**Kick-off: small air-operated double diaphragm pump**

Makers of printing and coating machines want a small pump, driven by shop air, to move inks, mild solvents and water-like liquids from drum to machine. They have no safe electric supply beside the drum. We expect to sell 8,000 a year. It is a mid-price product: cost matters, but a pump that fails to restart costs us the customer.

**Performance**
- At least 15 L/min of water with the outlet open and 7 bar of air.
- Works on regulated air from 1.4 to 7 bar, often damp. It must start without a push, stall when the outlet is shut, hold there, and restart when it opens.
- Primes itself from dry.
- Liquid up to 7 bar and 80 °C, with solids up to 1.5 mm.
- Duty is one shift a day, much of it stalled at full pressure.

**Safety**
- Some liquids are flammable. Every wetted part must drain static to one earth wire, with less than 1 MΩ.

**Interfaces**
- All hoses and air lines end in R 1/4 taper male fittings. Suction and delivery must each be possible from the left or the right. Air comes in at the front. The exhaust takes an R 1/4 silencer.
- The pump stands on machine plates already drilled for four M5 bolts, on 63.5 mm (across) by 76.2 mm (front to back).
- A hand or a hose may pull it forward at port height with 100 N.

**Size and mass**
- Within 205 mm wide, 175 mm deep and 160 mm high, including screw heads and whatever closes unused ports, but not the customer's fittings.
- Target mass is 1.1 kg with its mount, since many of the plates are thin sheet.

Layout, materials, processes and suppliers are open. I want a verdict on every line above, including those we miss.

**Design reasoning**

**What 15 L/min and 7 bar ask for**

A diaphragm 66 mm in free diameter on a 34 mm plate has an effective radius of about (33 + 17)/2 = 25 mm, so an area of 1,960 mm². With a 12 mm stroke it moves 23.6 cm³. Two chambers then need 15,000/(2 × 23.6) = 318 cycles a minute. At 7 bar one diaphragm pulls on the shaft with 0.7 × 1,960 = 1,370 N. Out to the diaphragm's edge at 39 mm radius, the same pressure lifts each cover with 3,340 N, or 560 N for each of six screws.

At the other end, 1.4 bar is all there is to shift the air valve.

**One port block behind the pump**

The usual layout puts a suction pipe below the chambers and a delivery pipe above. With covers 101.6 mm across, passages 16.9 mm over their walls and check valves 16.5 mm long, that stacks to 101.6 + 2 × (16.9 + 16.5) = 168 mm, over the 160 mm allowed before it has a foot. I put both passages in one upright manifold at the back instead. Each fluid cover has a foot that is screwed to it. The passages run from end to end, so hoses can come from either side and two taper plugs close the spare ports.

**Checks that lie on their side**

Liquid now passes the checks horizontally, so a loose ball would not fall back onto its seat. Each check is a 14.6 mm acetal poppet with a light spring in a cage. The spring gives 0.5 N on a 13 mm seat, or 0.04 bar. The poppet lifts 2.5 mm and has about 2 mm round its edge, which lets 1.5 mm solids by. All four units are alike: the outlets seat in the covers, the inlets on the manifold.

**An air valve that must not rest halfway**

A valve linked straight to the shaft would, at a slow stroke, shut both air ports in mid-travel and leave nothing to move the shaft. So air shifts the valve. A carriage in a 20 mm bore has supply pressure at both ends; venting one end throws it 7 mm across. At 1.4 bar the force is 314 mm² × 0.14 = 44 N.

A round spool would drag rubber rings across port edges 38,000 times an hour. Instead the carriage takes along a flat acetal block, which supply air presses onto a ground stainless plate. The block's hollow joins one chamber to exhaust. A 1.2 mm slot in its end feeds the other, narrow so that the carriage is over before the chamber fills.

Two stainless pilot pins do the venting. The incoming air-side plate pushes a pin 3.5 mm by the end of the stroke, and the port opens at 2.7 mm, so the valve is told to shift 0.8 mm before the stop. Supply air returns the pins.

**Shaft, plates and diaphragms**

The shaft is 12 mm stainless with an 8 mm waist, round which spent air reaches the exhaust. The waist carries 1,370/50.3 = 27 MPa. Acetal bearings guide the shaft, and their flanges are its end stops.

At each end an M6 stud clamps a sintered stainless plate against the shaft, metal on metal, so tightening cannot crush the diaphragm. The diaphragm is moulded in carbon-filled TPE, 1.5 mm thick, with a bead at rim and hub. The cover squeezes its rim to 1.2 mm, or 20%. An acetal plate moulded over the stud's head keeps the steel out of the liquid.

**Plastic bodies, and the bores that must not taper**

At 8,000 a year, moulds pay for the large bodies. Aluminium covers with the same walls would earth themselves, but weigh 1.9 times as much. The air housing and valve cover are glass-filled polypropylene; the fluid covers and manifold are acetal, to be ordered with stainless fibres so that they conduct.

Moulding asks for draft, ribs in place of thick walls, and cored feet. A 0.6° draft would change the carriage bore by 0.4 mm over each 18 mm end, more than half of the seal's 0.7 mm interference. So the bores for carriage, shaft and pins are reamed. Pipe threads are tapped. The manifold's passages keep their draft, from 11.7 mm at the ends to 9.9 mm in the middle.

The valve cover is a C that slides on from the front. Its arms close both ends of the carriage bore, and their faces slope 3°, so they press the end seals only as the cover comes home.

**Small parts and bought parts**

Bearings, cages, poppets, block and carriage are moulded acetal; the carriage's seal grooves are then turned, so that no parting line crosses a seal. Cages, poppets and fluid plates are of the same conductive grade as the fluid covers. Shaft and pins are turned, studs cold-headed, the valve plate stamped and ground, and gaskets compression moulded. O-rings, U-cups, screws, rivets, plugs and silencer are bought. One 5 × 22 mm thread-forming screw serves in all 24 main places.

**Standing on four bolts**

An L-shaped bracket of 2 mm zinc-plated steel carries the manifold. A 100 N pull at the upper ports, 107 mm up, gives 10.7 N·m. Across the rear bolt holes, 77 mm of sheet remains, so the stress is about 210 MPa against a yield of 355.

**Order of assembly**

1. Grease and fit the pins, their rings, the shaft rings and the bearings.
2. Fit plate seal, valve plate, carriage and block. Push the carriage to one end, as the pump can't start from the centre.
3. Fit gasket, end rings and valve cover.
4. Insert the shaft; add air plates, diaphragms and studded plates, with thread locker, to 3.5 N·m.
5. Screw on the fluid covers. Insert the checks, facing the right ways, with their O-rings.
6. Screw on the manifold with its label plate, exhaust O-ring and earth screws, then add silencer, plugs and bracket.

**Check against the brief**

Three changes named below are not yet in the model that follows, and hold up its release: thicker walls for the housing, a stiffer valve cover, and thicker bosses round the fluid threads.

- **Flow, 15 L/min:** to be tested; my estimate is 16.7.
- **Start, stall and restart from 1.4 bar:** to be tested. The carriage has 44 N, so one with unusually stiff seals may need 2 bar. Every pump must be tried at 1.4 bar, and its U-cups changed if it sticks. A pump stalled in the last 2 mm or so of a stroke will hiss, as air leaks past the pin's land. That leak must be measured, and the land's 0.06 mm clearance cut if it wastes much air or moves the carriage. Against damp air the metal inside is stainless, but icing at the exhaust must be tested.
- **Priming:** to be tested. Dry at 7 bar it would race at nearly 600 cycles a minute, so users must turn the regulator down.
- **7 bar and duty:** missed. I estimate 31 MPa of pulsing stress in the housing against a fatigue limit near 35. With compressed air inside, that is too little: its walls must be thickened and pulse-tested beside 80 °C liquid, as heat weakens polypropylene. Where, and by how much, has still to be worked out, as the valve cover slides in between the drums with only 0.3 mm to spare on each side. After 1,000 hours at a steady 7 bar, creep may leave the valve cover's end rings only 9% squeeze. A leak there could stop the carriage, so the cover's arms and gussets must be stiffened.
- **80 °C:** to be tested. Together with 7 bar, domes 3 mm thick would leave the fluid covers little in hand. They are 4 mm thick, with the extra on the outside to keep the room within. That brings the plain pull in the wall from 0.7 × 44/(2 × 3) = 5.1 MPa down to 0.7 × 44.5/(2 × 4) = 3.9. The rim and the windows to the checks bear more, so the covers must be burst-tested at 80 °C, and held there at 7 bar to measure creep.
- **Solids, 1.5 mm:** met. The checks let them through. At full stroke a fluid plate with a hexagon 1 mm higher and sharp corners would come within 0.7 mm of the dome, where a grain could be caught. The low, bevelled one leaves 42.5 - √(39.4² + 9²) = 2.1 mm.
- **Liquids:** each solvent must be tried on the TPE diaphragm and the checks' FKM O-rings, which ketones and esters attack.
- **Earthing:** to be tested. Covers and manifold drain to the earth screw through their fibre-filled grade, but in plain grades the poppets, cages, fluid plates, plugs and their tape, the checks' O-rings and the diaphragms would insulate. All are to be ordered in conductive grades, the tape in graphite, at extra cost. The worst path is from a fluid plate out through its diaphragm, since the shaft runs in plastic. With TPE of at most 1,000 Ω·m that is 1,000 × ln(33/17)/(2π × 0.0015) = 70 kΩ, or some 85 kΩ along the fold, against 1 MΩ. Joints and moulded skins add to it, so every wetted part must be measured to the earth screw. No flammable liquids until that is done. Carbon also stiffens the diaphragm, so its life must be tested in this grade.
- **Fittings:** missed; all six ports are Rp 1/4, tapped 13 mm deep, suction and delivery open at both ends, air comes in at the front, and the exhaust takes its silencer. The wall round the fluid threads is only 1.8 mm, so fittings are limited to about 2.2 N·m. Normal tightening could split that and spray solvent, so the threads need thicker bosses, sized by tightening trials. In front of them the manifold has room for only 2.1 mm, so the passages may have to move back.
- **Mounting:** met; four 5.8 mm holes on 63.5 × 76.2 mm.
- **100 N pull:** met by the bracket, as worked above. At an end port, 86.5 mm out, the pull also twists the upright: 3 × 8,650/(88.9 × 2²) = 73 MPa of shear, with 180 of bending, makes about 220.
- **Size:** met; 182 × 156 × 144 mm over plugs and screw heads, within 205 × 175 × 160.
- **Mass, 1.1 kg:** missed; about 1.47 kg, of which the steel bracket is 0.34. Even without a bracket it would be 1.12 kg, and a thicker housing adds to that; what can your plates carry?
- **Cost:** not costed; parts and moulds must be quoted before release.

design.py (build123d, millimetres) builds the pieces and their assembly, and ends with product, the parts list, where each made piece names the folder of its shop programs. Its other words: bodies: what moves as one, the first standing still; joins: how the copies of a body hold; joints: a tree, each at 0 in the pose drawn; holds_by: the pair that keeps a setting, or hand, or load; stops: copies that meet at the end of a range; followers: pushed along until they touch; springs: their two ends; order: each copy with the way it comes from, and how far; show: about six seconds of the product at work; stands: false if it is held, hung or bolted down; mounted: what a wall, door or bench holds; set: formed after fitting; slings: cloth or cord fast to two bodies; yearly: how many are made in a year; spec: the ratings, loads, sizes and flows of such a product. Part 1 of 2:

FILE: design.py
"""Air-operated double diaphragm pump, 1/4 inch. The four large mouldings have their origin at the middle of the shaft."""
from contextlib import contextmanager
from math import cos, radians, sin, tan

from build123d import *


AXIS_Z = 92  # shaft above the floor
DRAFT = 0.6
SLOPE = tan(radians(DRAFT))
WALL = 2.8
PIPE_D, PIPE_PITCH, PIPE_CORE, PIPE_DRILL, PIPE_MOUTH, PIPE_DEPTH = 13.157, 1.337, 11.7, 11.8, 14.2, 13
SCREW_D, SCREW_L, SCREW_PILOT, SCREW_CLEAR, SCREW_BOSS = 5, 22, 4, 5.7, 10
CORD, GROOVE = 2, 1.55  # O-ring cord, and the depth of its seat

# Centre housing
DRUM_R, DRUM_IN, DRUM_OUT = 50.2, 25.6, 42
BOLT_R, BOLT_ANGLES = 44.45, range(0, 360, 60)
DISH_R, DISH_FLOOR, DISH_RIM = 33, 29.5, 38.3  # air chamber
BACK_Y, BACK_H = 50.3, 48  # flat back
WEB = 4.4  # ties between the drums
TOP_SCREW_Y, FRONT_SCREW_X = 1.4, 19.6
AUX_X, AUX_Y, AUX_TOP, AUX_D = 14.5, 25, 38, 17.4
EXHAUST_X, EXHAUST_Z, EXHAUST_D, MUFFLER_L, MUFFLER_THREAD = -8.7, -40, 12, 30, 9

# Air valve
BORE_Y, BORE_D, BORE_END, BORE_MOUTH, WEDGE = -27, 20, 35.3, 21.2, 3
CHEST_W, CHEST_H, CHEST_RIM, CHEST_FLOOR = 24, 34, -42.5, -14
GASKET_W, GASKET_H, GASKET_SEAT = 1.7, 2.4, 1.8
PLATE_T, PORT_PITCH, PORT_W, PORT_H, FEED_X, FEED_H, FEED_DEPTH = 1.9, 7, 6, 3.5, 7.25, 9, 4
SEAL_GROOVE_W, SEAL_GROOVE_H, SEAL_W, SEAL_H = 2, 1.4, 1.3, 1.75
BLOCK_W, BLOCK_L, BLOCK_BACK = 12, 2 * PORT_PITCH + 3 * PORT_H, -32.5
METER_W, METER_T = 1.2, 2.5  # a slot in each end of the block meters the supply, so the carriage is over before the chamber fills
CUP_ID, CUP_H, CUP_HEEL = 14, 4, 29
CUP_GROOVE, CARRIAGE_D, CARRIAGE_END = CUP_H + 0.5, BORE_D - 0.3, BORE_END - PORT_PITCH / 2
DUCT_Y, DUCT_Z, DUCT_D = -8.2, 9.3, 6

# Pilot pins, measured along the pin from the dish's floor, but PIN_FLOOR and PILOT_X from the middle of the pump
PIN_Y, PIN_BORE, PIN_REAMED, PIN_FLOOR, PIN_TRAVEL, PILOT_X, PILOT_D = -14, 7, 14, 14.3, 4, 19.3, 1.2
PIN_D, PIN_RING_D, PIN_RING_CORD, PIN_GLAND_D, PIN_GLAND_L = 6.1, 6, 1.5, 8.65, 2  # the O-ring stands still in the housing
PIN_LAND_D, PIN_LAND = 6.94, (-8.8, -6.9)  # a close piston that passes the pilot hole only when the ramp has left the ring
PIN_RAMP, PIN_NECK_D, PIN_HEAD_D, PIN_HEAD = (-0.3, 1), 5.3, 4, 7  # pilot air vents when the ramp has passed under the ring
PIN_NOSE, PIN_TIP_D = PIN_FLOOR + PIN_TRAVEL - DISH_FLOOR, 4.4

# Shaft and diaphragms
STROKE = 12
SHAFT_D, SHAFT_L, SHAFT_BORE, WAIST_D, WAIST_L, WAIST_RAMP, SHAFT_LEAD = 12, 76, 12.3, 8, 20, 4.5, 1.5
STUD_D, STUD_L, STUD_NECK_D, STUD_NECK, STUD_THREAD, STUD_HOLE = 6, 13, 5.35, 2, 12, 16
STUD_SHOULDER_D, STUD_SEAT, STUD_AF, STUD_HEAD = 9, 3, 15, 3
BEARING_D, BEARING_L, BEARING_FLANGE, BEARING_FLANGE_R, GLAND_L = 15.5, 5, 2.5, 10, 2.7
KEEPER_Y, KEEPER_Z, KEEPER_D, KEEPER_L, KEEPER_HEAD_D, KEEPER_SUNK = -19, 7, 3, 10, 5.6, 0.2  # the bearing's two screws
DISC_D, DISC_T, DISC_HOLE, DISC_ROUND, DISC_CROWN, DISC_AF, HUB_R, HUB_H = 34, 4, 6.4, 2.5, 5.2, 19, 11, 1
DIAPHRAGM_R, DIAPHRAGM_T, DIAPHRAGM_GAP, DIAPHRAGM_HOLE, FOLD_H = 39, 1.5, 1.2, 9.5, 4
HUB_BEAD_R, RIM_BEAD_R, BEAD_W, BEAD_H, BEAD_SEAT_W, BEAD_SEAT_H = 8.2, 36, 2, 2, 3, 1.7
HUB_GROOVE_R = HUB_BEAD_R - BEAD_SEAT_W / 2, HUB_BEAD_R + BEAD_SEAT_W / 2
FOLD_R = DISC_D / 2 + 1, DISH_R - 1.5

# Valve cover
COVER_HALF, COVER_FRONT, COVER_REAR, COVER_TOP = 25.3, -46.3, 6.5, 49.2
COVER_PAD, ARM_SEAT, RAIL_X = -50.2, 47.6, 20.6
CHEEK_X, CHEEK_Y, CHEEK_Z, CHEEK_TOE = 21.2, -21.5, 5.5, 2  # gussets in the corners of the C
INLET_BOSS, INLET_HOLE, INLET_DRILLED, POST_X, POST_Z = 18, 8, PIPE_DEPTH + 2.1, (8.7, 11.6), (8.5, 13.5)

# Fluid cover
FLANGE_R, FLANGE_X, RIB_X, RIB_W = 50.8, 45.6, 52.2, 3.2
DOME_X, DOME_R, RIB_R = 17.6, 46.5, 49  # spheres about DOME_X
CAP_R, CAP_X, INNER_RING_R, OUTER_RING_R = 12.7, 65.2, 36, 46
VALVE_X, VALVE_Z, TUBE_R, TUBE_END = 52, 15.25, 8.55, 8
FOOT_Y, FOOT_SEAT, FOOT_IN, FOOT_LOBE, FOOT_OUT, FOOT_Z = 50.5, 59.5, 34.4, 66.6, 75.1, 45
CORNER_SCREW_X, CORNER_SCREW_Z, MID_SCREW_X, REAR_SCREW_X = 59, 38.2, 68.5, 35.5
FOOT_SCREWS = [(CORNER_SCREW_X, CORNER_SCREW_Z), (MID_SCREW_X, 0), (CORNER_SCREW_X, -CORNER_SCREW_Z)]

# Check valves
POCKET_D, POCKET_L, SEAT_D, INLET_SEAT_D, CHECK_RING_D = 19, 16.5, 11.8, 10, 19
POPPET_D, POPPET_T, LIP_R, LIP_H, LIFT = 14.6, 2.5, (6.5, 7.1), 0.5, 2.5
STEM_D, STEM_L, STEM_SLIT, SLIT_ROOT, BARB_D, BARB_W, BARB_Z = 4, 13.8, 1.4, 4, 5.1, 3, 11.5
SPRING_D, SPRING_WIRE, SPRING_L, SPRING_FREE = 8, 0.4, 6, 9
CAGE_R, CAGE_PLAY, CAGE_TAB = POCKET_D / 2 - 0.3, 0.4, 7.5

# Manifold
MANIFOLD_L, MANIFOLD_H, MANIFOLD_R, FACE_Y, REAR_Y = 173, 92.8, 12.7, 70, 95.2
MANIFOLD_END = MANIFOLD_L / 2
PORT_Y, LUG_Y, LUG_X, LUG_Z, RELIEF = 79.2, 79.6, 68.7, 28.5, 0.5
WALL_HOLE_X, WALL_HOLE_Z, WALL_HOLE_D = 76.7, 36.6, 7.2  # for mounting on a wall
BOSS_Y, REAR_SEAT, EARTH_SEAT, SPIGOT_D, EXHAUST_RING_D = 82.8, 80.5, 86.1, 33, 27
TAG_L, TAG_H, TAG_T, TAG_Z, TAG_R, RIVET_PITCH, RIVET_D, TAG_HOLE = 52, 24, 0.5, 32.2, 2.5, 41.5, 3.2, 3.4
RIVET_GRIP, RIVET_BULB = TAG_T + WALL - RELIEF, 4.6  # the blind head forms in the manifold's open back
PLUG_L, PLUG_IN = 11, 9.7  # taper plugs for the spare ports, and how far they enter at 2.2 N m
NUT_AF, NUT_T, NUT_SEAT = 8, 4.7, MANIFOLD_END - WALL - 0.2  # grounding nut
LABEL_L, LABEL_FRONT, LABEL_REAR, LABEL_H = 82, 71.3, 90.6, 0.6

# Bracket
SHEET = 2
BEND_R, BRACKET_W, BRACKET_R, BRACKET_FRONT, BRACKET_TOP = 3, 88.9, 3, -28.5, AXIS_Z + 38
MOUNT_X, MOUNT_Y, MOUNT_D, MOUNT_MID = 63.5, 76.2, 5.8, 22.3
FIX_X, FIX_Z, FIX_D, FIX_DEPTH, LOCK_T, NOTCH_W = 60, 60, 5, 16, 0.5, 13

X, Y, Z = Vector(1, 0, 0), Vector(0, 1, 0), Vector(0, 0, 1)
CUT = Mode.SUBTRACT
SIDES = (1, -1)
CORNERS = [(s, t) for s in SIDES for t in SIDES]
PILOT = Vector(PILOT_X, PIN_Y - BORE_Y)  # the pilot hole, seen from the carriage bore
BORE_FACE = Plane((0, BORE_Y, BORE_END), X, (0, -sin(radians(WEDGE)), cos(radians(WEDGE))))


def front(y):
    """A sketch plane of x and z that looks toward -y."""
    return Plane.XZ.offset(-y)


@contextmanager
def pad(plane, depth, mode=Mode.ADD):
    """A sketch on the plane that is then extruded by depth, with draft on its sides."""
    with BuildSketch(plane, mode=Mode.PRIVATE) as sketch:
        yield sketch
    root = Plane(plane.origin, z_dir=plane.z_dir * depth)
    prisms = [Solid.extrude(face, plane.z_dir * depth) for face in sketch.sketch.faces()]
    add([p.draft(p.faces() - p.faces().filter_by(root), root, DRAFT) for p in prisms], mode=mode)


def peg(at, way, d, length, mode=Mode.ADD):
    """A round boss or cored hole with draft."""
    add(Solid.make_cone(d / 2, d / 2 - length * SLOPE, length, Plane(at, z_dir=way)), mode=mode)


def rod(at, way, d, length, mode=Mode.ADD):
    """A straight pin or hole."""
    add(Solid.make_cylinder(d / 2, length, Plane(at, z_dir=way)), mode=mode)


def sink(at, way, d, mode=CUT):
    """A 45 degree lead-in at the mouth of a hole."""
    add(Solid.make_cone(d / 2, d / 2 - 2, 2, Plane(at, z_dir=way)), mode=mode)


def drilled(at, way, d, depth):
    """A blind hole that ends in a drill's point."""
    rod(at, way, d, depth, CUT)
    add(Solid.make_cone(d / 2, 0, 0.3 * d, Plane(Vector(at) + way * depth, z_dir=way)), mode=CUT)


def box(x0, x1, y0, y1, r=0, mode=Mode.ADD):
    """A sketch rectangle between limits, with corners of radius r."""
    with Locations(((x0 + x1) / 2, (y0 + y1) / 2)):
        size = abs(x1 - x0), abs(y1 - y0)
        RectangleRounded(*size, r, mode=mode) if r else Rectangle(*size, mode=mode)


def outline(*corners):
    """A sketch polygon from corners (u, v) or (u, v, radius)."""
    face = Face(Wire.make_polygon([c[:2] for c in corners]))
    for u, v, r in (c for c in corners if len(c) == 3):
        face = face.fillet_2d(r, [face.vertices().sort_by_distance((u, v))[0]])
    return face if face.normal_at().Z > 0 else -face


def turned(*corners, mode=Mode.ADD):
    """Revolves corners (radius, z) about Z."""
    revolve(Plane.XZ * outline(*corners), Axis.Z, mode=mode)


def mirrored(*corners):
    """The corners, followed by their images across the first axis."""
    return outline(*corners, *((u, -v, *r) for u, v, *r in reversed(corners) if v))


def arch(r, foot):
    """The section of a tube about the origin that stands, with draft, on a wall at u = -foot."""
    with BuildSketch(mode=Mode.PRIVATE) as shape:
        with BuildLine():
            ThreePointArc((0, -r), (r, 0), (0, r))
            Polyline((0, r), (-foot, r + foot * SLOPE), (-foot, -r - foot * SLOPE), (0, -r))
        make_face()
    return shape.sketch


def twice(part, mode=Mode.ADD):
    """The part, and the same turned over about Y: right goes to left and top to bottom."""
    add([part, part.mirror(Plane.XY).mirror(Plane.YZ)], mode=mode)


def bolt(angle, x):
    return x, BOLT_R * cos(radians(angle)), BOLT_R * sin(radians(angle))


def keyhole(grow):
    """The line of the end ring round the carriage bore and its pilot hole."""
    with BuildSketch(mode=Mode.PRIVATE) as shape:
        Circle(BORE_MOUTH / 2 + 0.3 + grow)
        SlotCenterPoint(PILOT / 2, PILOT, 3.4 + 2 * grow)
    return shape.sketch


def ladder(width):
    """The line of the plate seal: a loop round each of the three ports."""
    with BuildSketch(mode=Mode.PRIVATE) as shape:
        half, end = PORT_W / 2 + 1.8, 14
        RectangleRounded(2 * half + width, 2 * end + width, 1.5 + width)
        for z0, z1 in ((-end, -PORT_PITCH / 2), (-PORT_PITCH / 2, PORT_PITCH / 2), (PORT_PITCH / 2, end)):
            box(width / 2 - half, half - width / 2, z0 + width / 2, z1 - width / 2, 1.5, CUT)
    return shape.sketch


def make_drum():
    """One air chamber of the centre housing, along Z."""
    with BuildPart() as drum:
        with pad(Plane.XY.offset(DRUM_IN), DRUM_OUT - DRUM_IN):
            Circle(DRUM_R)
            box(0, BACK_Y, -BACK_H / 2, BACK_H / 2)
        turned((0, DISH_FLOOR), (DISH_R - 0.15, DISH_FLOOR), (DISH_R, DRUM_OUT, 1.2), (DISH_RIM, DRUM_OUT), (0, DRUM_OUT + 5), mode=CUT)
        with pad(Plane.XY.offset(DRUM_OUT), DISH_FLOOR - DRUM_OUT, CUT):  # cored rim
            Circle(DRUM_R - 3.3)
            box(40, BACK_Y - 3, 3 - BACK_H / 2, BACK_H / 2 - 3, 1.5)
            Circle(DISH_RIM, mode=CUT)
            with PolarLocations(BOLT_R, 6):
                Circle(SCREW_BOSS / 2, mode=CUT)
            with PolarLocations(BOLT_R - 2, 12):
                Rectangle(11, 2.4, mode=CUT)
        with pad(Plane.XY.offset(DISH_FLOOR), 10):  # ribs that back the diaphragm; those at the front leave room for the bearing
            for a in range(0, 360, 15):
                with Locations(Rot(0, 0, a + 7.5)):
                    box(25 if 135 <= a < 225 else 19.5, DISH_R + 1, -1, 1)
        turned((0, DISH_FLOOR + 0.5), (19, DISH_FLOOR + 0.5), (DISH_R - 0.5, 39), (DISH_R - 0.5, DRUM_OUT), (0, DRUM_OUT), mode=CUT)
        with pad(Plane.XY.offset(DRUM_OUT), -BEAD_SEAT_H, CUT):  # groove for the diaphragm's rim bead
            Circle(RIM_BEAD_R + BEAD_SEAT_W / 2)
            Circle(RIM_BEAD_R - BEAD_SEAT_W / 2, mode=CUT)
        with pad(Plane.XY.offset(DRUM_OUT), -14, CUT), PolarLocations(BOLT_R, 6):
            Circle(SCREW_PILOT / 2)
    return drum.part


def gap(z):
    """The room between the drums, from the parting to that height; it opens by the draft."""
    half = DRUM_IN + abs(z) * SLOPE
    return Solid.extrude(front(-80) * outline((-DRUM_IN, 0), (DRUM_IN, 0), (half, z), (-half, z)), Y * 160)


def make_centre_housing(machined=True):
    with BuildPart() as half:  # the right drum and the upper half of the middle
        add(Plane.YZ * make_drum())
        add([gap(60), gap(-60)], mode=CUT)
        wide = DRUM_IN + 1.5
        peg((0, BORE_Y, 0), Z, BORE_MOUTH + 8.2, BORE_END + 3)  # carriage tube
        with pad(Plane((0, BORE_Y, 0)), BORE_END + 3):  # pilot duct
            SlotCenterPoint(PILOT / 2, PILOT, 9.8)
        peg((0, TOP_SCREW_Y, 0), Z, SCREW_BOSS + 0.8, BORE_END + 3)
        with pad(Plane.XY, BORE_END + 3):  # webs tie the drums, and keep the valve cover's arm from rocking
            for x, y in ((PILOT_X, PIN_Y), (-wide, TOP_SCREW_Y)):
                box(x, wide, y - WEB / 2, y + WEB / 2)
            with Locations((0, KEEPER_Y)):  # this one tapers toward the chest's thick corner
                add(mirrored((-wide, WEB / 2), (-BORE_D / 2, WEB / 4)))
        with pad(Plane.XY, AUX_TOP - 1):  # another ties them at the ports
            box(-wide, wide, AUX_Y - WEB / 2, AUX_Y + WEB / 2)
        with pad(Plane.XY, BORE_END - 4):
            box(-1.7, 1.7, BORE_Y, TOP_SCREW_Y)
        with Locations(BORE_FACE):
            Box(2 * DRUM_IN + 0.6, 80, 5, align=(Align.CENTER, Align.CENTER, Align.MIN), mode=CUT)
        with pad(Plane.XY, CHEST_H / 2 + 3.8):  # valve chest
            box(-CHEST_W / 2 - 4, CHEST_W / 2 + 4, CHEST_RIM - 1, CHEST_FLOOR + 3.6)
        with pad(Plane.XY, FEED_H / 2 + 3.2):  # wall behind the pilot pins' supply pockets
            box(-CHEST_W / 2 - 3, CHEST_W / 2 + 3, CHEST_FLOOR + 1, CHEST_FLOOR + FEED_DEPTH + 4)
        with pad(Plane.XY, KEEPER_Z + 3.2):  # bosses for the bearings' screws
            for s, rear in ((1, PIN_Y - 0.5), (-1, KEEPER_Y + 3.2)):
                box(s * (DISH_FLOOR - KEEPER_L - 1.2), s * (wide - 0.5), KEEPER_Y - 3.2, rear)
        with pad(Plane.XY, 4.6):  # front screw bosses, and a tie at the back
            box(-FRONT_SCREW_X - 4.6, FRONT_SCREW_X + 4.6, CHEST_RIM - 1, COVER_PAD + SCREW_L)
            box(-DRUM_IN - 0.5, DRUM_IN + 0.5, BACK_Y - 3.6, BACK_Y + 1)
        with pad(Plane.XY, 3.7):  # the bosses are thinner behind their screws
            box(-FRONT_SCREW_X - 4.2, FRONT_SCREW_X + 4.2, COVER_PAD + SCREW_L - 1, PIN_Y + 1.5)
        with pad(Plane.XY, DUCT_Z + 5.8):  # duct to the left chamber
            box(-wide, 6.5, DUCT_Y - 5.8, DUCT_Y + 5.8)
        with pad(Plane.XY, SPIGOT_D / 2):  # flange that meets the manifold's spigot
            box(-SPIGOT_D / 2, SPIGOT_D / 2, BACK_Y - 3.6, BACK_Y + 1)
        rod((0, 0, 0), X, SHAFT_D + 8.6, wide)
        rod((0, PIN_Y, 0), X, PIN_BORE + 6, wide)
    with BuildPart() as housing:
        twice(half.part)
        rod((0, 0, 0), Y, EXHAUST_D + 6.4, BACK_Y - 1)
        with pad(Plane.XY, AUX_TOP - 1):
            box(-AUX_X, AUX_X, AUX_Y - 2.8, AUX_Y + 2.8)  # marking pad between the ports
        peg((EXHAUST_X, AUX_Y, 0), -Z, 20.5, -EXHAUST_Z)
        for s in SIDES:
            peg((s * AUX_X, AUX_Y, 0), Z, AUX_D + 2 * AUX_TOP * SLOPE, AUX_TOP)
            peg((s * AUX_X, AUX_Y, AUX_TOP), -Z, PIPE_CORE, AUX_TOP - 3.6, CUT)
            sink((s * AUX_X, AUX_Y, AUX_TOP), -Z, PIPE_MOUTH)
        for y, depth in ((CHEST_RIM, 2), (BACK_Y, -2)):  # flat sealing faces
            with BuildSketch(front(y)):
                Rectangle(2 * (DRUM_IN if depth > 0 else wide), 44)
            extrude(amount=depth, mode=CUT)
        add([chest_holes(), exhaust_holes()], mode=CUT)
        twice(chamber_holes(), CUT)
        twice(upright_holes(), CUT)
        peg((EXHAUST_X, AUX_Y, EXHAUST_Z), Z, PIPE_CORE, -EXHAUST_Z, CUT)
        if machined:
            rod((0, BORE_Y, -BORE_END - 1), Z, BORE_D, 2 * BORE_END + 2, CUT)
            rod((EXHAUST_X, AUX_Y, EXHAUST_Z), Z, PIPE_D, PIPE_DEPTH, CUT)
            rod((DISH_FLOOR, 0, 0), -X, SHAFT_BORE, 2 * DISH_FLOOR, CUT)
            for s in SIDES:
                drilled((s * DISH_FLOOR, PIN_Y, 0), -s * X, PIN_BORE, PIN_REAMED)
    return housing.part


def chest_holes():
    with BuildPart() as holes:
        with pad(front(CHEST_RIM), CHEST_RIM - CHEST_FLOOR):
            RectangleRounded(CHEST_W, CHEST_H, 3)
        with BuildSketch(front(CHEST_RIM)):
            RectangleRounded(CHEST_W + 4.2, CHEST_H + 4.2, 5.1)
        extrude(amount=-GASKET_SEAT)
        with BuildSketch(front(CHEST_FLOOR)):
            add(ladder(SEAL_GROOVE_W))
        extrude(amount=-SEAL_GROOVE_H)
        with pad(front(CHEST_FLOOR), CHEST_FLOOR + 3):  # spent air passes round the shaft's waist
            RectangleRounded(PORT_W, PORT_H - 0.1, 1)
        with pad(front(CHEST_FLOOR), CHEST_FLOOR - DUCT_Y - 1.5):  # the lower port feeds the right chamber, the upper the left
            for s in SIDES:
                box(-PORT_W / 2, PORT_W / 2, s * (PORT_PITCH - PORT_H / 2 + 0.05), s * 12.2, 1)
        with pad(front(CHEST_FLOOR), -FEED_DEPTH):  # supply air for the pilot pins
            for s in SIDES:
                box(s * (FEED_X - 0.5), s * (CHEST_W / 2 - 0.6), -FEED_H / 2, FEED_H / 2, 1)
        for s in SIDES:
            peg((s * FRONT_SCREW_X, CHEST_RIM, 0), Y, SCREW_PILOT, 23)
    return holes.part


def exhaust_holes():
    with BuildPart() as holes:
        peg((0, BACK_Y, 0), -Y, EXHAUST_D, BACK_Y - 10)
        peg((0, 11, 0), -Y, 7, 8)
    return holes.part

def chamber_holes():
    with BuildPart() as holes:
        peg((DISH_FLOOR, 0, 0), -X, BEARING_D + 2 * BEARING_L * SLOPE, BEARING_L)
        rod((DISH_FLOOR - BEARING_L, 0, 0), -X, BEARING_D, GLAND_L)
        sink((DISH_FLOOR, 0, 0), -X, BEARING_D + 1, Mode.ADD)
        peg((DISH_FLOOR, 0, 0), -X, SHAFT_D, DISH_FLOOR)
        rod((DISH_FLOOR, PIN_Y, 0), -X, PIN_GLAND_D, PIN_GLAND_L)
        sink((DISH_FLOOR, PIN_Y, 0), -X, PIN_GLAND_D + 0.6, Mode.ADD)
        peg((DISH_FLOOR, PIN_Y, 0), -X, PIN_BORE - 0.3, DISH_FLOOR - PIN_FLOOR)
        rod((PIN_FLOOR, PIN_Y + 2, 0), -X, 2, 4)  # supply to the pin's nose
        peg((DISH_FLOOR, DUCT_Y, -DUCT_Z), -X, DUCT_D, DISH_FLOOR + 2)
        for s in SIDES:
            peg((DISH_FLOOR, KEEPER_Y, s * KEEPER_Z), -X, 0.8 * KEEPER_D, KEEPER_L - 1.4)
    return holes.part

def upright_holes():
    with BuildPart() as holes:
        peg((0, TOP_SCREW_Y, BORE_END + 2), -Z, SCREW_PILOT, 27)
        peg((0, BORE_Y, BORE_END), -Z, BORE_D - 0.4, BORE_END - CHEST_H / 2 + 1)
        with BuildSketch(BORE_FACE):
            add(keyhole(GASKET_W + 0.1))
        extrude(amount=-GASKET_SEAT)
        add(Solid.make_cone(BORE_MOUTH / 2, BORE_MOUTH / 2 - 1.3, 4.8, -BORE_FACE.offset(-GASKET_SEAT)))  # 15 degree lead-in for the U-cups
        with pad(Plane((0, BORE_Y, BORE_END)), -14):  # the right pin vents the top of the carriage
            SlotCenterPoint(PILOT * 0.82, PILOT, 3.4)
        with pad(Plane((0, BORE_Y, BORE_END)), PIN_BORE / 2 + 2 - BORE_END):
            SlotCenterPoint(PILOT * 0.9, PILOT, 3.4)
        rod((PILOT_X, PIN_Y, 0), Z, PILOT_D, PIN_BORE)
    return holes.part


def arm_face(y):
    """Height of the inner face of the valve cover's arm: a wedge that squeezes the end ring as it slides on."""
    return BORE_END + (y - BORE_Y) * tan(radians(WEDGE))


def cover_holes():
    """The screw notches and the coring of both halves of the valve cover."""
    with BuildPart() as holes:
        with BuildSketch(Plane.XY.offset(30)):  # open to the rear
            add(outline((-SCREW_CLEAR / 2, TOP_SCREW_Y), (SCREW_CLEAR / 2, TOP_SCREW_Y), (3, COVER_REAR + 1), (-3, COVER_REAR + 1)))
            with Locations((0, TOP_SCREW_Y)):
                Circle(SCREW_CLEAR / 2)
        extrude(amount=ARM_SEAT + 0.1 - 30)
        with pad(front(CHEST_RIM), 3.2):
            for s in SIDES:
                box(s * 14.9, s * (CHEEK_X - 0.5), 4.8, 13.5, 1)
            box(-11.8, 11.8, -POST_Z[0], POST_Z[0], 1)
            Circle(INLET_BOSS / 2, mode=CUT)
            Rectangle(10, INLET_BOSS, mode=CUT)
        with pad(front(CHEST_RIM), 1.4):  # shallow, so that the front stays stiff over its gasket
            box(-POST_X[0], POST_X[0], INLET_BOSS / 2 + 1, POST_Z[1], 1)
        peg((FRONT_SCREW_X, CHEST_RIM, 0), -Y, SCREW_CLEAR, CHEST_RIM - COVER_PAD)
    return holes.part + holes.part.mirror(Plane.XY).mirror(Plane.YZ)


def cheek():
    """The side view of the gusset between the valve cover's front and its upper arm."""
    return outline((CHEST_RIM, CHEEK_Z), (CHEST_RIM + CHEEK_TOE, CHEEK_Z + 0.5), (CHEEK_Y, BORE_END + 1), (CHEST_RIM, BORE_END + 1))


def make_valve_cover(machined=True):
    with BuildPart() as cheeks:  # they hold front and arm down on their seals against the air's pressure
        extrude(Plane.YZ * cheek(), amount=COVER_HALF, both=True)
        with pad(front(CHEEK_Y), CHEEK_Y - CHEST_RIM, CUT):
            Rectangle(2 * CHEEK_X, 120)
    with BuildPart() as arm:  # the upper half
        with BuildSketch(Plane.YZ):
            with BuildLine():
                Polyline((-43.3, 37.8), (COVER_FRONT, 33.6), (COVER_FRONT, 0), (CHEST_RIM, 0), (CHEST_RIM, arm_face(CHEST_RIM)),
                         (COVER_REAR, arm_face(COVER_REAR)), (COVER_REAR, COVER_TOP + 0.1), (-2.6, COVER_TOP))
                ThreePointArc((-2.6, COVER_TOP), (-23, 46.3), (-43.3, 37.8))
            make_face()
            with BuildSketch(mode=Mode.ADD):  # the middle follows the drums
                Circle(DRUM_R - 0.2)
                box(-60, COVER_FRONT + 1, 0, 30, mode=Mode.INTERSECT)
        extrude(amount=COVER_HALF, both=True)
        add(cheeks.part)
        with pad(front(COVER_REAR), 60, Mode.INTERSECT):
            Rectangle(2 * COVER_HALF, 120)
        for s in SIDES:  # pockets between the rails; a lip covers one rear corner
            rear = COVER_REAR - 4
            with BuildSketch(Plane.XY.offset(30)) as plan:
                add(outline((s * 1.1, -50), (s * 1.6, rear), (s * (RAIL_X - 0.1), rear), (s * (RAIL_X + 0.4), -50)))
                with Locations((0, TOP_SCREW_Y)):
                    Circle(6.1, mode=CUT)
            pocket = extrude(amount=25, mode=Mode.PRIVATE)
            lip = Solid.extrude(Plane((0, 0, 46.5), X, (0, SLOPE, 1)) * outline((s * 9, rear + 1), (s * 22, rear + 1), (s * 22, rear - 12)), Z * 10)
            add(pocket.split(BORE_FACE.offset(4)) - lip, mode=CUT)
        with pad(front(-20), -20 - COVER_REAR, CUT):  # screw seat
            box(-6.5, 6.5, ARM_SEAT - 0.25, 52)
        with BuildSketch(front(COVER_FRONT)):  # label panel
            box(-21.4, 21.4, 19.4, 32.6, 2)
        extrude(amount=-LABEL_H, mode=CUT)
        with pad(front(COVER_FRONT), COVER_FRONT - COVER_PAD):
            box(7.1, 13.5, 8.7, 13.5)
        with pad(front(CHEST_RIM), CHEST_RIM - CHEST_FLOOR + PLATE_T):  # posts that hold the valve plate on its seal
            for s in SIDES:
                box(s * POST_X[0], s * POST_X[1], *POST_Z)
    with BuildPart() as cover:
        twice(arm.part)
        peg((0, COVER_FRONT, 0), -Y, 19, COVER_FRONT - COVER_PAD)
        peg((0, CHEST_RIM, 0), Y, INLET_BOSS, BLOCK_BACK - 0.3 - CHEST_RIM)  # its end keeps the block on the plate
        peg((0, COVER_PAD, 0), Y, PIPE_CORE, INLET_DRILLED, CUT)  # the inlet ends at a shoulder, so no fitting reaches the block
        peg((0, COVER_PAD, 0), Y, INLET_HOLE, BLOCK_BACK - COVER_PAD, CUT)
        sink((0, COVER_PAD, 0), Y, PIPE_MOUTH)
        for s in SIDES:
            peg((s * FRONT_SCREW_X, COVER_FRONT, 0), -Y, 10, COVER_FRONT - COVER_PAD)
        add(cover_holes(), mode=CUT)
        if machined:
            drilled((0, COVER_PAD, 0), Y, PIPE_DRILL, INLET_DRILLED)
            rod((0, COVER_PAD, 0), Y, PIPE_D, PIPE_DEPTH, CUT)
    return cover.part


def make_dome():
    """The ribbed shell of the fluid cover, along Z, with its neck toward +X."""
    with BuildPart() as ribs:
        with pad(Plane.XY.offset(FLANGE_X - 1), CAP_X - FLANGE_X + 0.9):
            for a in BOLT_ANGLES:
                for s in SIDES:  # a pair runs to each screw
                    with Locations(Rot(0, 0, a) * Pos(0, s * 1.7) * Rot(0, 0, s * 6.6)):
                        box(CAP_R - 1, 44 if a else 33.5, -RIB_W / 2 - 0.1, RIB_W / 2 + 0.1)
        with BuildSketch(Plane.XZ):
            with Locations((0, DOME_X)):
                Circle(RIB_R)
            box(0, 50, 0, RIB_X)
            box(0, 50, DRUM_OUT, 70, mode=Mode.INTERSECT)
        revolve(axis=Axis.Z, mode=Mode.INTERSECT)
    with BuildPart() as dome:
        with pad(Plane.XY.offset(DRUM_OUT), FLANGE_X - DRUM_OUT) as flange:
            Circle(FLANGE_R)
            add(mirrored((0, 38.3), (FOOT_Y - 4, 38.3, 9), (FOOT_Y + 1, 44.2)))  # the neck flares into the foot
            fillet(flange.vertices().filter_by_position(Axis.X, 20, 40), 17)
        with BuildSketch(Plane.XZ):
            with Locations((0, DOME_X)):
                Circle(DOME_R)
            box(0, 50, FLANGE_X - 1, 70, mode=Mode.INTERSECT)
        revolve(axis=Axis.Z)
        add(ribs.part)
        with pad(Plane.XY.offset(FLANGE_X), RIB_X - FLANGE_X):
            Circle(OUTER_RING_R)
            Circle(OUTER_RING_R - RIB_W, mode=CUT)
            box(0, 60, -VALVE_Z, VALVE_Z, mode=CUT)
            Circle(INNER_RING_R)
            Circle(INNER_RING_R - RIB_W, mode=CUT)
            with PolarLocations(BOLT_R, 5, 60, 300):
                Circle(5.8)
            with Locations((BOLT_R, 0)):  # the boss between the tubes
                Circle(5.2)
            box(BOLT_R, FOOT_Y + 1, -2.5, 2.5)
            for s in SIDES:  # neck ribs
                add(outline((26, s * 37.5), (33, s * 34.2, 12), (FOOT_Y - 3, s * 34.2, 8), (FOOT_Y + 1, s * 37.5), (FOOT_Y + 1, s * 31), (31, s * 31)))
        turned((CAP_R - 1.3, 59), (CAP_R + 0.1, 59), (CAP_R, CAP_X), (CAP_R - 1.2, CAP_X))
        with BuildSketch(Plane.XY.offset(61.3)):  # two tabs inside the ring
            with GridLocations(2 * CAP_R - 3.4, 0, 2, 1):
                Rectangle(2.4, 1.8)
        extrude(amount=CAP_X - 61.3)
    return dome.part


def screw_pockets(grow=0):
    """The outlines of the three pockets in the front of the foot, in the order of its screws."""
    x, z, r = RIB_X + 0.1 - grow, 31.5 - grow, 6 + grow
    upper, lower = (outline((x, s * 50), (x, s * z, r + 0.5), (80, s * (z - 1)), (80, s * 50)) for s in SIDES)
    return [upper, mirrored((80, r + 2.5), (MID_SCREW_X - r, r - 1.2, r - 0.8)), lower]


def foot_front():
    """The room before the foot, with its screw pockets; front and seats have draft."""
    with BuildPart() as room:
        with BuildSketch():
            add(outline((DRUM_OUT, FOOT_Y), (80, FOOT_Y + 38 * SLOPE), (80, 49), (25, 49), (25, FOOT_Y + 17 * SLOPE)))
        extrude(amount=50, both=True)
        for (x, _), shape in zip(FOOT_SCREWS, screw_pockets()):
            pocket = Solid.extrude(front(FOOT_Y - 1) * shape, Y * 12)
            add(pocket.split(Plane((x - 4, FOOT_SEAT, 0), z_dir=(SLOPE, -1, 0))))
    return room.part


def foot_holes():
    """Valve pockets, tube bores, screw holes and coring, all from the foot's sole."""
    with BuildPart() as holes:
        with pad(front(FACE_Y), POCKET_L):
            add(mirrored((FOOT_IN + 2.6, FOOT_Z - 2.6, 3.4), (CORNER_SCREW_X - 3, FOOT_Z - 2.6), (CORNER_SCREW_X - 3, CORNER_SCREW_Z - 3.5),
                         (FOOT_LOBE - 2.6, CORNER_SCREW_Z - 3.5), (FOOT_LOBE - 2.6, 27.2, 6), (FOOT_OUT - 2.6, 24, 2)))
        floor = front(FACE_Y - POCKET_L)
        with pad(floor, FACE_Y - POCKET_L - FOOT_SEAT - WALL, CUT):
            add(screw_pockets(2.2))
        with pad(floor, -POCKET_L, CUT):
            with Locations((VALVE_X, 0)), GridLocations(0, 2 * VALVE_Z, 1, 2):
                Circle(CHECK_RING_D / 2 + CORD + 1.2)
            with Locations(*FOOT_SCREWS, (REAR_SCREW_X, 0)):
                Circle(SCREW_BOSS / 2)
            box(VALVE_X - 1.1, VALVE_X + 1.1, -VALVE_Z, VALVE_Z)
            box(MID_SCREW_X, 80, -2.5, 2.5)
            for s in SIDES:
                box(VALVE_X, 80, s * 19.5 - 1.1, s * 19.5 + 1.1)
        for s in SIDES:
            peg((REAR_SCREW_X + 1.5, FACE_Y, s * 6), -Y, 3.6, POCKET_L)
            mouth = Vector(VALVE_X, FACE_Y, s * VALVE_Z)
            rod(mouth, -Y, CHECK_RING_D + 2 * CORD + 0.2, GROOVE)
            peg(mouth, -Y, POCKET_D, POCKET_L)
        with pad(floor, FACE_Y - POCKET_L - TUBE_END - 5), Locations((VALVE_X, VALVE_Z), (VALVE_X, -VALVE_Z)):
            Circle(SEAT_D / 2)
        for x, z in FOOT_SCREWS:
            peg((x, FACE_Y, z), -Y, SCREW_CLEAR, FACE_Y - FOOT_SEAT + 0.1)
        peg((REAR_SCREW_X, FACE_Y, 0), -Y, SCREW_PILOT, POCKET_L + 1)
    return holes.part


def chamber():
    """The fluid chamber, with the seat of the diaphragm's rim, the windows into the tubes and the screw holes."""
    with BuildPart() as room:
        with BuildSketch() as section:
            with Locations((DOME_X, 0)):
                Circle(DOME_R - 4)
            box(DRUM_OUT, 70, 0, DIAPHRAGM_R, mode=Mode.INTERSECT)
            box(DRUM_OUT, DRUM_OUT + DIAPHRAGM_GAP, 0, DIAPHRAGM_R + 0.3)
            fillet(section.vertices().sort_by_distance((DRUM_OUT + DIAPHRAGM_GAP, DISH_R))[0], 2)  # the diaphragm bends over this edge
        revolve(axis=Axis.X)
        with pad(Plane.YZ.offset(DRUM_OUT), 6.5), GridLocations(0, 45, 1, 2), Locations((20.6, 0)):
            Circle(1.6)
        with pad(Plane.YZ.offset(DRUM_OUT), VALVE_X - DRUM_OUT - 1):
            for s in SIDES:
                box(TUBE_END + 5, 40, s * VALVE_Z - 6.1, s * VALVE_Z + 6.1)
            Circle(DISH_R + 0.5, mode=Mode.INTERSECT)
        with BuildSketch(Plane.YZ.offset(DRUM_OUT)):  # coring under the tubes
            for s in SIDES:
                box(20, FOOT_Y - 0.5, s * VALVE_Z - 7.5, s * VALVE_Z + 7.5)
            Circle(DIAPHRAGM_R - 0.5, mode=CUT)
        extrude(amount=2)
        for a in BOLT_ANGLES:
            add(Solid.make_cone(SCREW_CLEAR / 2 + 0.7, SCREW_CLEAR / 2, RIB_X - DRUM_OUT, Plane(bolt(a, DRUM_OUT), z_dir=X)))
    return room.part


def make_fluid_cover():
    with BuildPart() as foot:
        with pad(front(FOOT_Y), FOOT_Y - FACE_Y):
            add(mirrored((29.4, 4, 4), (FOOT_IN, 8.5, 5), (FOOT_IN, FOOT_Z, 6), (FOOT_LOBE, FOOT_Z, 7), (FOOT_LOBE, 29, 7), (FOOT_OUT, 25.8, 4)))
        add(foot_front(), mode=CUT)
    with BuildPart() as cover:
        add([Plane.YZ * make_dome(), foot.part])
        for s in SIDES:
            z = s * VALVE_Z
            with BuildSketch(front(TUBE_END)), Locations((VALVE_X, z)):
                add(arch(TUBE_R, VALVE_X - FLANGE_X + 1))
            extrude(amount=TUBE_END - FOOT_Y - 1)
            with BuildSketch(Plane.YZ.offset(VALVE_X + TUBE_R - 1)):
                box(FOOT_Y - 18, FOOT_Y + 1, z - 2, z + 2)
            gusset = extrude(amount=12, taper=DRAFT, mode=Mode.PRIVATE)
            add(gusset.split(Plane((70.3, FOOT_Y, 0), z_dir=(-cos(radians(30)), sin(radians(30)), 0))))
            with pad(Plane.YZ.offset(DRUM_OUT), FOOT_IN + 0.3 - DRUM_OUT):  # lugs that embrace the housing's flat back
                box(FOOT_Y - 3.3, FOOT_Y + 1, s * (BACK_H / 2 + 0.3), s * (BACK_H / 2 + 2.8))
        add([chamber(), foot_holes()], mode=CUT)
    return cover.part


def lug(s, t, grow=0):
    """The outline of the recess at a corner of the manifold."""
    x, z, top = LUG_X - grow, LUG_Z - grow, MANIFOLD_H / 2 + 0.3 - grow
    corners = (x - 9, 50), (x - 9, top), (x, top, 7 - grow), (x, z, 10 + grow), (90, z), (90, 50)
    return outline(*((s * u, t * v, *r) for u, v, *r in corners))


def manifold_holes():
    """What opens to the manifold's front."""
    with BuildPart() as holes:
        with pad(front(FACE_Y), FACE_Y - LUG_Y):
            add([lug(s, t) for s, t in CORNERS])
        for s, t in CORNERS:
            peg((s * WALL_HOLE_X, LUG_Y, t * WALL_HOLE_Z), Y, WALL_HOLE_D, BOSS_Y - LUG_Y)
            peg((s * VALVE_X, FACE_Y, t * VALVE_Z), Y, INLET_SEAT_D, PORT_Y - FACE_Y)
        for s in SIDES:
            for x, z in FOOT_SCREWS:
                peg((s * x, FACE_Y, z), Y, SCREW_PILOT, BOSS_Y - FACE_Y)
            peg((s * REAR_SCREW_X, FACE_Y, 0), Y, SCREW_CLEAR, REAR_SEAT - FACE_Y)
            rod((s * RIVET_PITCH / 2, FACE_Y, TAG_Z), Y, TAG_HOLE, WALL)
    return holes.part


def manifold_ports():
    """What opens to the manifold's right end: both passages, as far as the middle, and the grounding screw's hole."""
    with BuildPart() as holes:
        for t in SIDES:
            peg((MANIFOLD_END, PORT_Y, t * VALVE_Z), -X, PIPE_CORE, MANIFOLD_END)
            sink((MANIFOLD_END, PORT_Y, t * VALVE_Z), -X, PIPE_MOUTH, Mode.ADD)
        rod((MANIFOLD_END, PORT_Y, 0), -X, SCREW_CLEAR, WALL + 0.5)
        rod((EARTH_SEAT, PORT_Y, 0), X, 9.7, 1)
    return holes.part

def make_manifold(machined=True):
    end, top, floor = MANIFOLD_END, MANIFOLD_H / 2, FACE_Y + WALL
    with BuildPart() as manifold:
        with pad(front(REAR_Y), REAR_Y - FACE_Y):
            RectangleRounded(MANIFOLD_L, MANIFOLD_H, MANIFOLD_R)
        with pad(front(REAR_Y), REAR_Y - floor, CUT):  # ribbed back
            RectangleRounded(MANIFOLD_L - 2 * WALL, MANIFOLD_H - 2 * WALL, MANIFOLD_R - WALL)
        with pad(front(floor), floor - BOSS_Y):
            add([lug(s, t, WALL) for s, t in CORNERS])
            for s, t in CORNERS:
                box(s * (CORNER_SCREW_X - 2.6), s * (CORNER_SCREW_X + 2.6), t * CORNER_SCREW_Z, t * 50)
                box(s * (CORNER_SCREW_X - 1), s * (CORNER_SCREW_X + 1), t * VALVE_Z, t * 50)
            with Locations(*((s * x, z) for s in SIDES for x, z in FOOT_SCREWS)):
                Circle(SCREW_BOSS / 2)
            back = NUT_SEAT - NUT_T - 0.4
            for s, t in CORNERS:  # jaws hold the grounding nut by two flats, and keep it there when its screw is out
                box(s * (NUT_SEAT - 3.2), s * (NUT_SEAT - 1.5), t * (NUT_AF / 2 + 0.05), t * VALVE_Z)
                box(s * (back - 1.3), s * back, t * SCREW_CLEAR / 2, t * VALVE_Z)
            RectangleRounded(MANIFOLD_L - 3, MANIFOLD_H - 3, MANIFOLD_R - 1.5, mode=Mode.INTERSECT)
        for s in SIDES:
            for r, length in ((8.2, end - 2), (8.45, PIPE_DEPTH + 1)):  # the two passages, thicker round their threads
                with pad(Plane.YZ.offset(s * (end - 2)), -s * length), Locations((PORT_Y, VALVE_Z), (PORT_Y, -VALVE_Z)):
                    add(arch(r, PORT_Y - FACE_Y - 1))
            with BuildSketch(front(floor)):  # the nut drops onto this ledge, in line with its screw
                box(s * (NUT_SEAT - 3.2), s * (NUT_SEAT - 1.5), -2, 2)
            extrude(amount=floor - PORT_Y + 4.8)
            peg((s * REAR_SCREW_X, floor, 0), Y, SCREW_BOSS + 0.8, REAR_SEAT - floor)
        with pad(front(floor), floor - PORT_Y - 6):
            for s in SIDES:
                box(s * (FIX_X / 2 - 1.1), s * (FIX_X / 2 + 1.1), 1.5 - top, top - 1.5)
            Rectangle(MANIFOLD_L, 2 * VALVE_Z, mode=CUT)
        for s, t in CORNERS:
            peg((s * FIX_X / 2, floor, t * FIX_Z / 2), Y, SCREW_BOSS, REAR_Y - floor)
        with BuildSketch(front(FACE_Y)):  # only the two pads under the feet stand proud
            Rectangle(60, 100)
            with GridLocations(MANIFOLD_L, 0, 2, 1):
                Rectangle(13, 100)
        extrude(amount=-RELIEF, mode=CUT)
        spigot = FACE_Y + RELIEF - BACK_Y - 0.1
        peg((0, FACE_Y + RELIEF, 0), -Y, SPIGOT_D + 0.4, spigot)
        fillet(manifold.edges().filter_by(GeomType.CIRCLE).filter_by(lambda e: abs(e.radius - SPIGOT_D / 2 - 0.2) < 0.01), 1)
        peg((0, BACK_Y + 0.1, 0), Y, EXHAUST_RING_D + 0.6, spigot + 0.4, CUT)
        rod((0, BACK_Y, 0), Y, EXHAUST_RING_D + 2 * CORD + 0.2, GROOVE, CUT)
        with BuildSketch(Plane((0, REAR_Y, top - 1), X, (0, -SLOPE, 1))):
            box(-LABEL_L / 2, LABEL_L / 2, LABEL_FRONT - REAR_Y, LABEL_REAR - REAR_Y, 2)
            for s in SIDES:
                box(s * (LABEL_L / 2 + 1.8), s * (LABEL_L / 2 + 3.2), LABEL_REAR - 6.5 - REAR_Y, LABEL_REAR - REAR_Y)
        extrude(amount=1 + LABEL_H)
        add(manifold_holes(), mode=CUT)
        twice(manifold_ports(), CUT)
        for s, t in CORNERS:
            peg((s * FIX_X / 2, REAR_Y, t * FIX_Z / 2), -Y, FIX_D - 0.9, REAR_Y - floor, CUT)
            if machined:
                rod((s * end, PORT_Y, t * VALVE_Z), -s * X, PIPE_D, PIPE_DEPTH, CUT)
                rod((s * FIX_X / 2, REAR_Y, t * FIX_Z / 2), -Y, FIX_D, FIX_DEPTH, CUT)
                rod((s * FIX_X / 2, REAR_Y, t * FIX_Z / 2), -Y, FIX_D - 0.8, FIX_DEPTH + 3, CUT)
    return manifold.part


def make_carriage(stock=0):  # its grooves are moulded with stock and turned, so that the U-cups seal on no parting line
    r, end, inner, seat = CARRIAGE_D / 2, CARRIAGE_END, CUP_HEEL - CUP_GROOVE, CUP_ID / 2 + stock
    with BuildPart() as half:
        turned((0, inner - 3), (r, inner - 2.3), (r, inner + stock), (seat, inner + stock), (seat, CUP_HEEL - stock), (r, CUP_HEEL - stock),
               (r, CUP_HEEL + 1.5), (6, CUP_HEEL + 2), (5.6, end + 1), (4, end + 1), (3.8, inner + 0.5), (0, inner + 0.5))
        split(bisect_by=Plane((0, 0, end), X, BORE_FACE.z_dir), keep=Keep.BOTTOM)  # lies flat on the cover's arm
        for way in SIDES:
            with pad(Plane.XZ, way * 5.3):
                with GridLocations(BLOCK_W + 2.5, 0, 2, 1):
                    Rectangle(2.1, 2 * inner - 2)
                box(-BLOCK_W / 2 - 1, BLOCK_W / 2 + 1, BLOCK_L / 2 + 0.1, BLOCK_L / 2 + 2.7)
    with BuildPart() as carriage:
        twice(half.part)
    return carriage.part

def make_valve_block():  # it slides on its face z = 0
    height, land = CHEST_FLOOR - PLATE_T - BLOCK_BACK, BLOCK_L / 2 - PORT_H
    with BuildPart() as block:
        with pad(Plane.XY, height):
            RectangleRounded(BLOCK_W, BLOCK_L, 1)
        with pad(Plane.XY, 3.5, CUT):
            RectangleRounded(PORT_W + 1, PORT_PITCH + PORT_H, 1)
        with pad(Plane.XY.offset(height), 6 - height, CUT):
            for s in SIDES:
                box(s * 1, s * BLOCK_W, 2.3 - land, land - 2.3, 1)
        with pad(Plane.XY.offset(height), METER_T - height, CUT):  # each end is a thin floor between two ribs
            for s in SIDES:
                box(2 - BLOCK_W / 2, BLOCK_W / 2 - 2, s * (land - 0.5), s * BLOCK_L, 1)
        with BuildSketch(), GridLocations(0, BLOCK_L, 1, 2):  # metering slots
            Rectangle(METER_W, 2 * PORT_H)
        extrude(amount=METER_T, mode=CUT)
    return block.part


PLATE_W, PLATE_L, PLATE_R = CHEST_W - 1, CHEST_H - 1, 3
PLATE_HOLES = [*((0, k * PORT_PITCH, PORT_W, PORT_H) for k in (-1, 0, 1)), *((s * FEED_X, 0, 2.4, 4) for s in SIDES)]


def make_valve_plate():
    with BuildPart() as plate:
        with BuildSketch():
            RectangleRounded(PLATE_W, PLATE_L, PLATE_R)
            for x, y, w, h in PLATE_HOLES:
                with Locations((x, y)):
                    RectangleRounded(w, h, 1, mode=CUT)
        extrude(amount=PLATE_T)
    return plate.part


def make_plate_seal():
    with BuildPart() as seal:
        with BuildSketch():
            add(ladder(SEAL_W))
        extrude(amount=SEAL_H)
    return seal.part


def make_chest_gasket():
    with BuildPart() as gasket:
        with BuildSketch():
            RectangleRounded(CHEST_W + 4, CHEST_H + 4, 5)
            RectangleRounded(CHEST_W + 4 - 2 * GASKET_W, CHEST_H + 4 - 2 * GASKET_W, 5 - GASKET_W, mode=CUT)
        extrude(amount=GASKET_H)
    return gasket.part


def make_end_ring():
    with BuildPart() as ring:
        with BuildSketch():
            add(keyhole(GASKET_W))
            add(keyhole(0), mode=CUT)
        extrude(amount=GASKET_H)
    return ring.part


def make_pilot_pin():  # z = 0 lies at the dish's floor when the pin is out
    r, land, neck, head = PIN_D / 2, PIN_LAND_D / 2, PIN_NECK_D / 2, PIN_HEAD_D / 2
    with BuildPart() as pin:
        turned((0, PIN_NOSE), (PIN_TIP_D / 2, PIN_NOSE), (land, PIN_LAND[0]), (land, PIN_LAND[1]), (r, PIN_LAND[1]), (r, PIN_RAMP[0]),
               (neck, PIN_RAMP[1]), (head, PIN_RAMP[1] + neck - head), (head, PIN_HEAD - 0.3), (head - 0.3, PIN_HEAD), (0, PIN_HEAD))
    return pin.part


def make_shaft():
    r, end = SHAFT_D / 2, SHAFT_L / 2
    with BuildPart() as shaft:
        turned((0, 0), (WAIST_D / 2, 0), (WAIST_D / 2, WAIST_L / 2 - WAIST_RAMP), (r, WAIST_L / 2), (r, end - SHAFT_LEAD), (r - 0.5, end), (0, end))
        rod((0, 0, end), -Z, STUD_D, STUD_THREAD, CUT)
        rod((0, 0, end), -Z, STUD_D - 1, STUD_HOLE, CUT)
        sink((0, 0, end), -Z, STUD_D + 0.6)
        mirror(about=Plane.XY)
    return shaft.part


def make_bearing():  # its flange is screwed down, and keeps in the shaft ring, the pilot pin and the pin's ring
    ear_y, ear_z, guide = KEEPER_Y - 4, KEEPER_Z + 4, PIN_D + 0.2
    with BuildPart() as bearing:
        with pad(Plane.XY, BEARING_FLANGE):
            Circle(BEARING_FLANGE_R)
            add(mirrored((-6, 6), (-12.5, 6, 2), (KEEPER_Y + 3, ear_z, 3), (ear_y, ear_z, 3.8)))
        peg((0, 0, 0), -Z, BEARING_D - 0.1, BEARING_L)
        rod((0, 0, -BEARING_L), Z, SHAFT_D + 0.2, BEARING_L + BEARING_FLANGE, CUT)
        cone = PIN_RAMP[1] - (guide - PIN_NECK_D) / 2  # the pin's shoulder seats in a cone
        rod((PIN_Y, 0, 0), Z, guide, cone, CUT)
        sink((PIN_Y, 0, cone), Z, guide)
        rod((PIN_Y, 0, 0), Z, PIN_HEAD_D + 0.5, BEARING_FLANGE, CUT)
        for s in SIDES:
            rod((KEEPER_Y, s * KEEPER_Z, 0), Z, KEEPER_D + 0.3, BEARING_FLANGE, CUT)
            sink((KEEPER_Y, s * KEEPER_Z, BEARING_FLANGE), -Z, KEEPER_HEAD_D + 2 * KEEPER_SUNK)
    return bearing.part


def make_air_plate():  # its hub meets the bearing, and leaves the pilot pin's vent open
    (r0, r1), r, floor = HUB_GROOVE_R, DISC_D / 2, DISC_T - BEAD_SEAT_H
    with BuildPart() as plate:
        turned((DISC_HOLE / 2, 0), (HUB_R - 0.2, 0), (HUB_R, HUB_H, 0.5), (r, HUB_H), (r, DISC_T, DISC_ROUND),
               (r1, DISC_T), (r1, floor, 0.8), (r0, floor, 0.8), (r0, DISC_T), (DISC_HOLE / 2, DISC_T))
    return plate.part


def make_stud():  # M6; its shoulder clamps the air plate to the shaft, metal on metal, and sets the diaphragm's squeeze
    shoulder = STUD_SEAT + DIAPHRAGM_T
    with BuildPart() as stud:
        with BuildSketch(Plane.XY.offset(shoulder)):
            RegularPolygon(STUD_AF / 2, 6, major_radius=False)
        extrude(amount=STUD_HEAD)
        turned((0, -STUD_L), (STUD_D / 2 - 0.6, -STUD_L), (STUD_D / 2, 0.6 - STUD_L), (STUD_D / 2, -STUD_NECK), (STUD_NECK_D / 2, -STUD_NECK),
               (STUD_NECK_D / 2, 0, 0.3), (STUD_SHOULDER_D / 2, 0), (STUD_SHOULDER_D / 2, shoulder, 0.5), (STUD_AF / 2 - 1, shoulder), (0, shoulder + 1))
    return stud.part


def make_fluid_plate():  # a ridge presses the diaphragm's hub bead into its groove
    r0, r1, ridge = HUB_BEAD_R - BEAD_W / 2, HUB_BEAD_R + BEAD_W / 2, DIAPHRAGM_GAP - DIAPHRAGM_T
    top = STUD_SEAT + STUD_HEAD + 1.5
    with BuildPart() as plate:
        with pad(Plane.XY.offset(2), top - 2):
            RegularPolygon(DISC_AF / 2, 6, major_radius=False)
        turned((0, 0), (12, 0), (12, top - 1.5), (9, top), (0, top), mode=Mode.INTERSECT)  # bevelled, so that solids pass between it and the dome
        turned((0, 0), (r0 - 0.3, 0), (r0, ridge), (r1, ridge), (r1 + 0.3, 0),
               (DISC_D / 2 - 0.1, 0, 2), (DISC_D / 2, 3), (DISC_D / 2 - 0.5, 3.5), (DISC_AF / 2 - 1, DISC_CROWN), (0, DISC_CROWN))
        add(Pos(0, 0, -DIAPHRAGM_T) * make_stud(), mode=CUT)
    return plate.part


def make_diaphragm(pierced=True):  # beads on its air side lock into the housing and the air plate
    (r0, r1), t = FOLD_R, DIAPHRAGM_T
    with BuildPart() as diaphragm:
        with BuildSketch(Plane.XZ) as section:
            with BuildLine():
                Polyline((r0 - 0.4, t), (0, t), (0, 0), (r0 + 0.4, 0))
                ThreePointArc((r0 + 0.4, 0), ((r0 + r1) / 2, FOLD_H), (r1 - 0.4, 0))
                Polyline((r1 - 0.4, 0), (DIAPHRAGM_R, 0), (DIAPHRAGM_R, t), (r1 + 0.4, t))
                ThreePointArc((r1 + 0.4, t), ((r0 + r1) / 2, FOLD_H + t), (r0 - 0.4, t))
            make_face()
            for z, radius in ((0, 1.5 + t), (t, 1.5)):  # the fold blends into the flats
                fillet(section.vertices().filter_by(lambda v: abs(v.Y - z) < 0.01 and min(abs(v.X - r) for r in FOLD_R) < 0.5), radius)
            for r in (HUB_BEAD_R, RIM_BEAD_R):
                box(r - BEAD_W / 2, r + BEAD_W / 2, -BEAD_H, t - 0.2, 0.9)
        revolve(axis=Axis.Z)
        if pierced:
            rod((0, 0, 0), Z, DIAPHRAGM_HOLE, t, CUT)
    return diaphragm.part
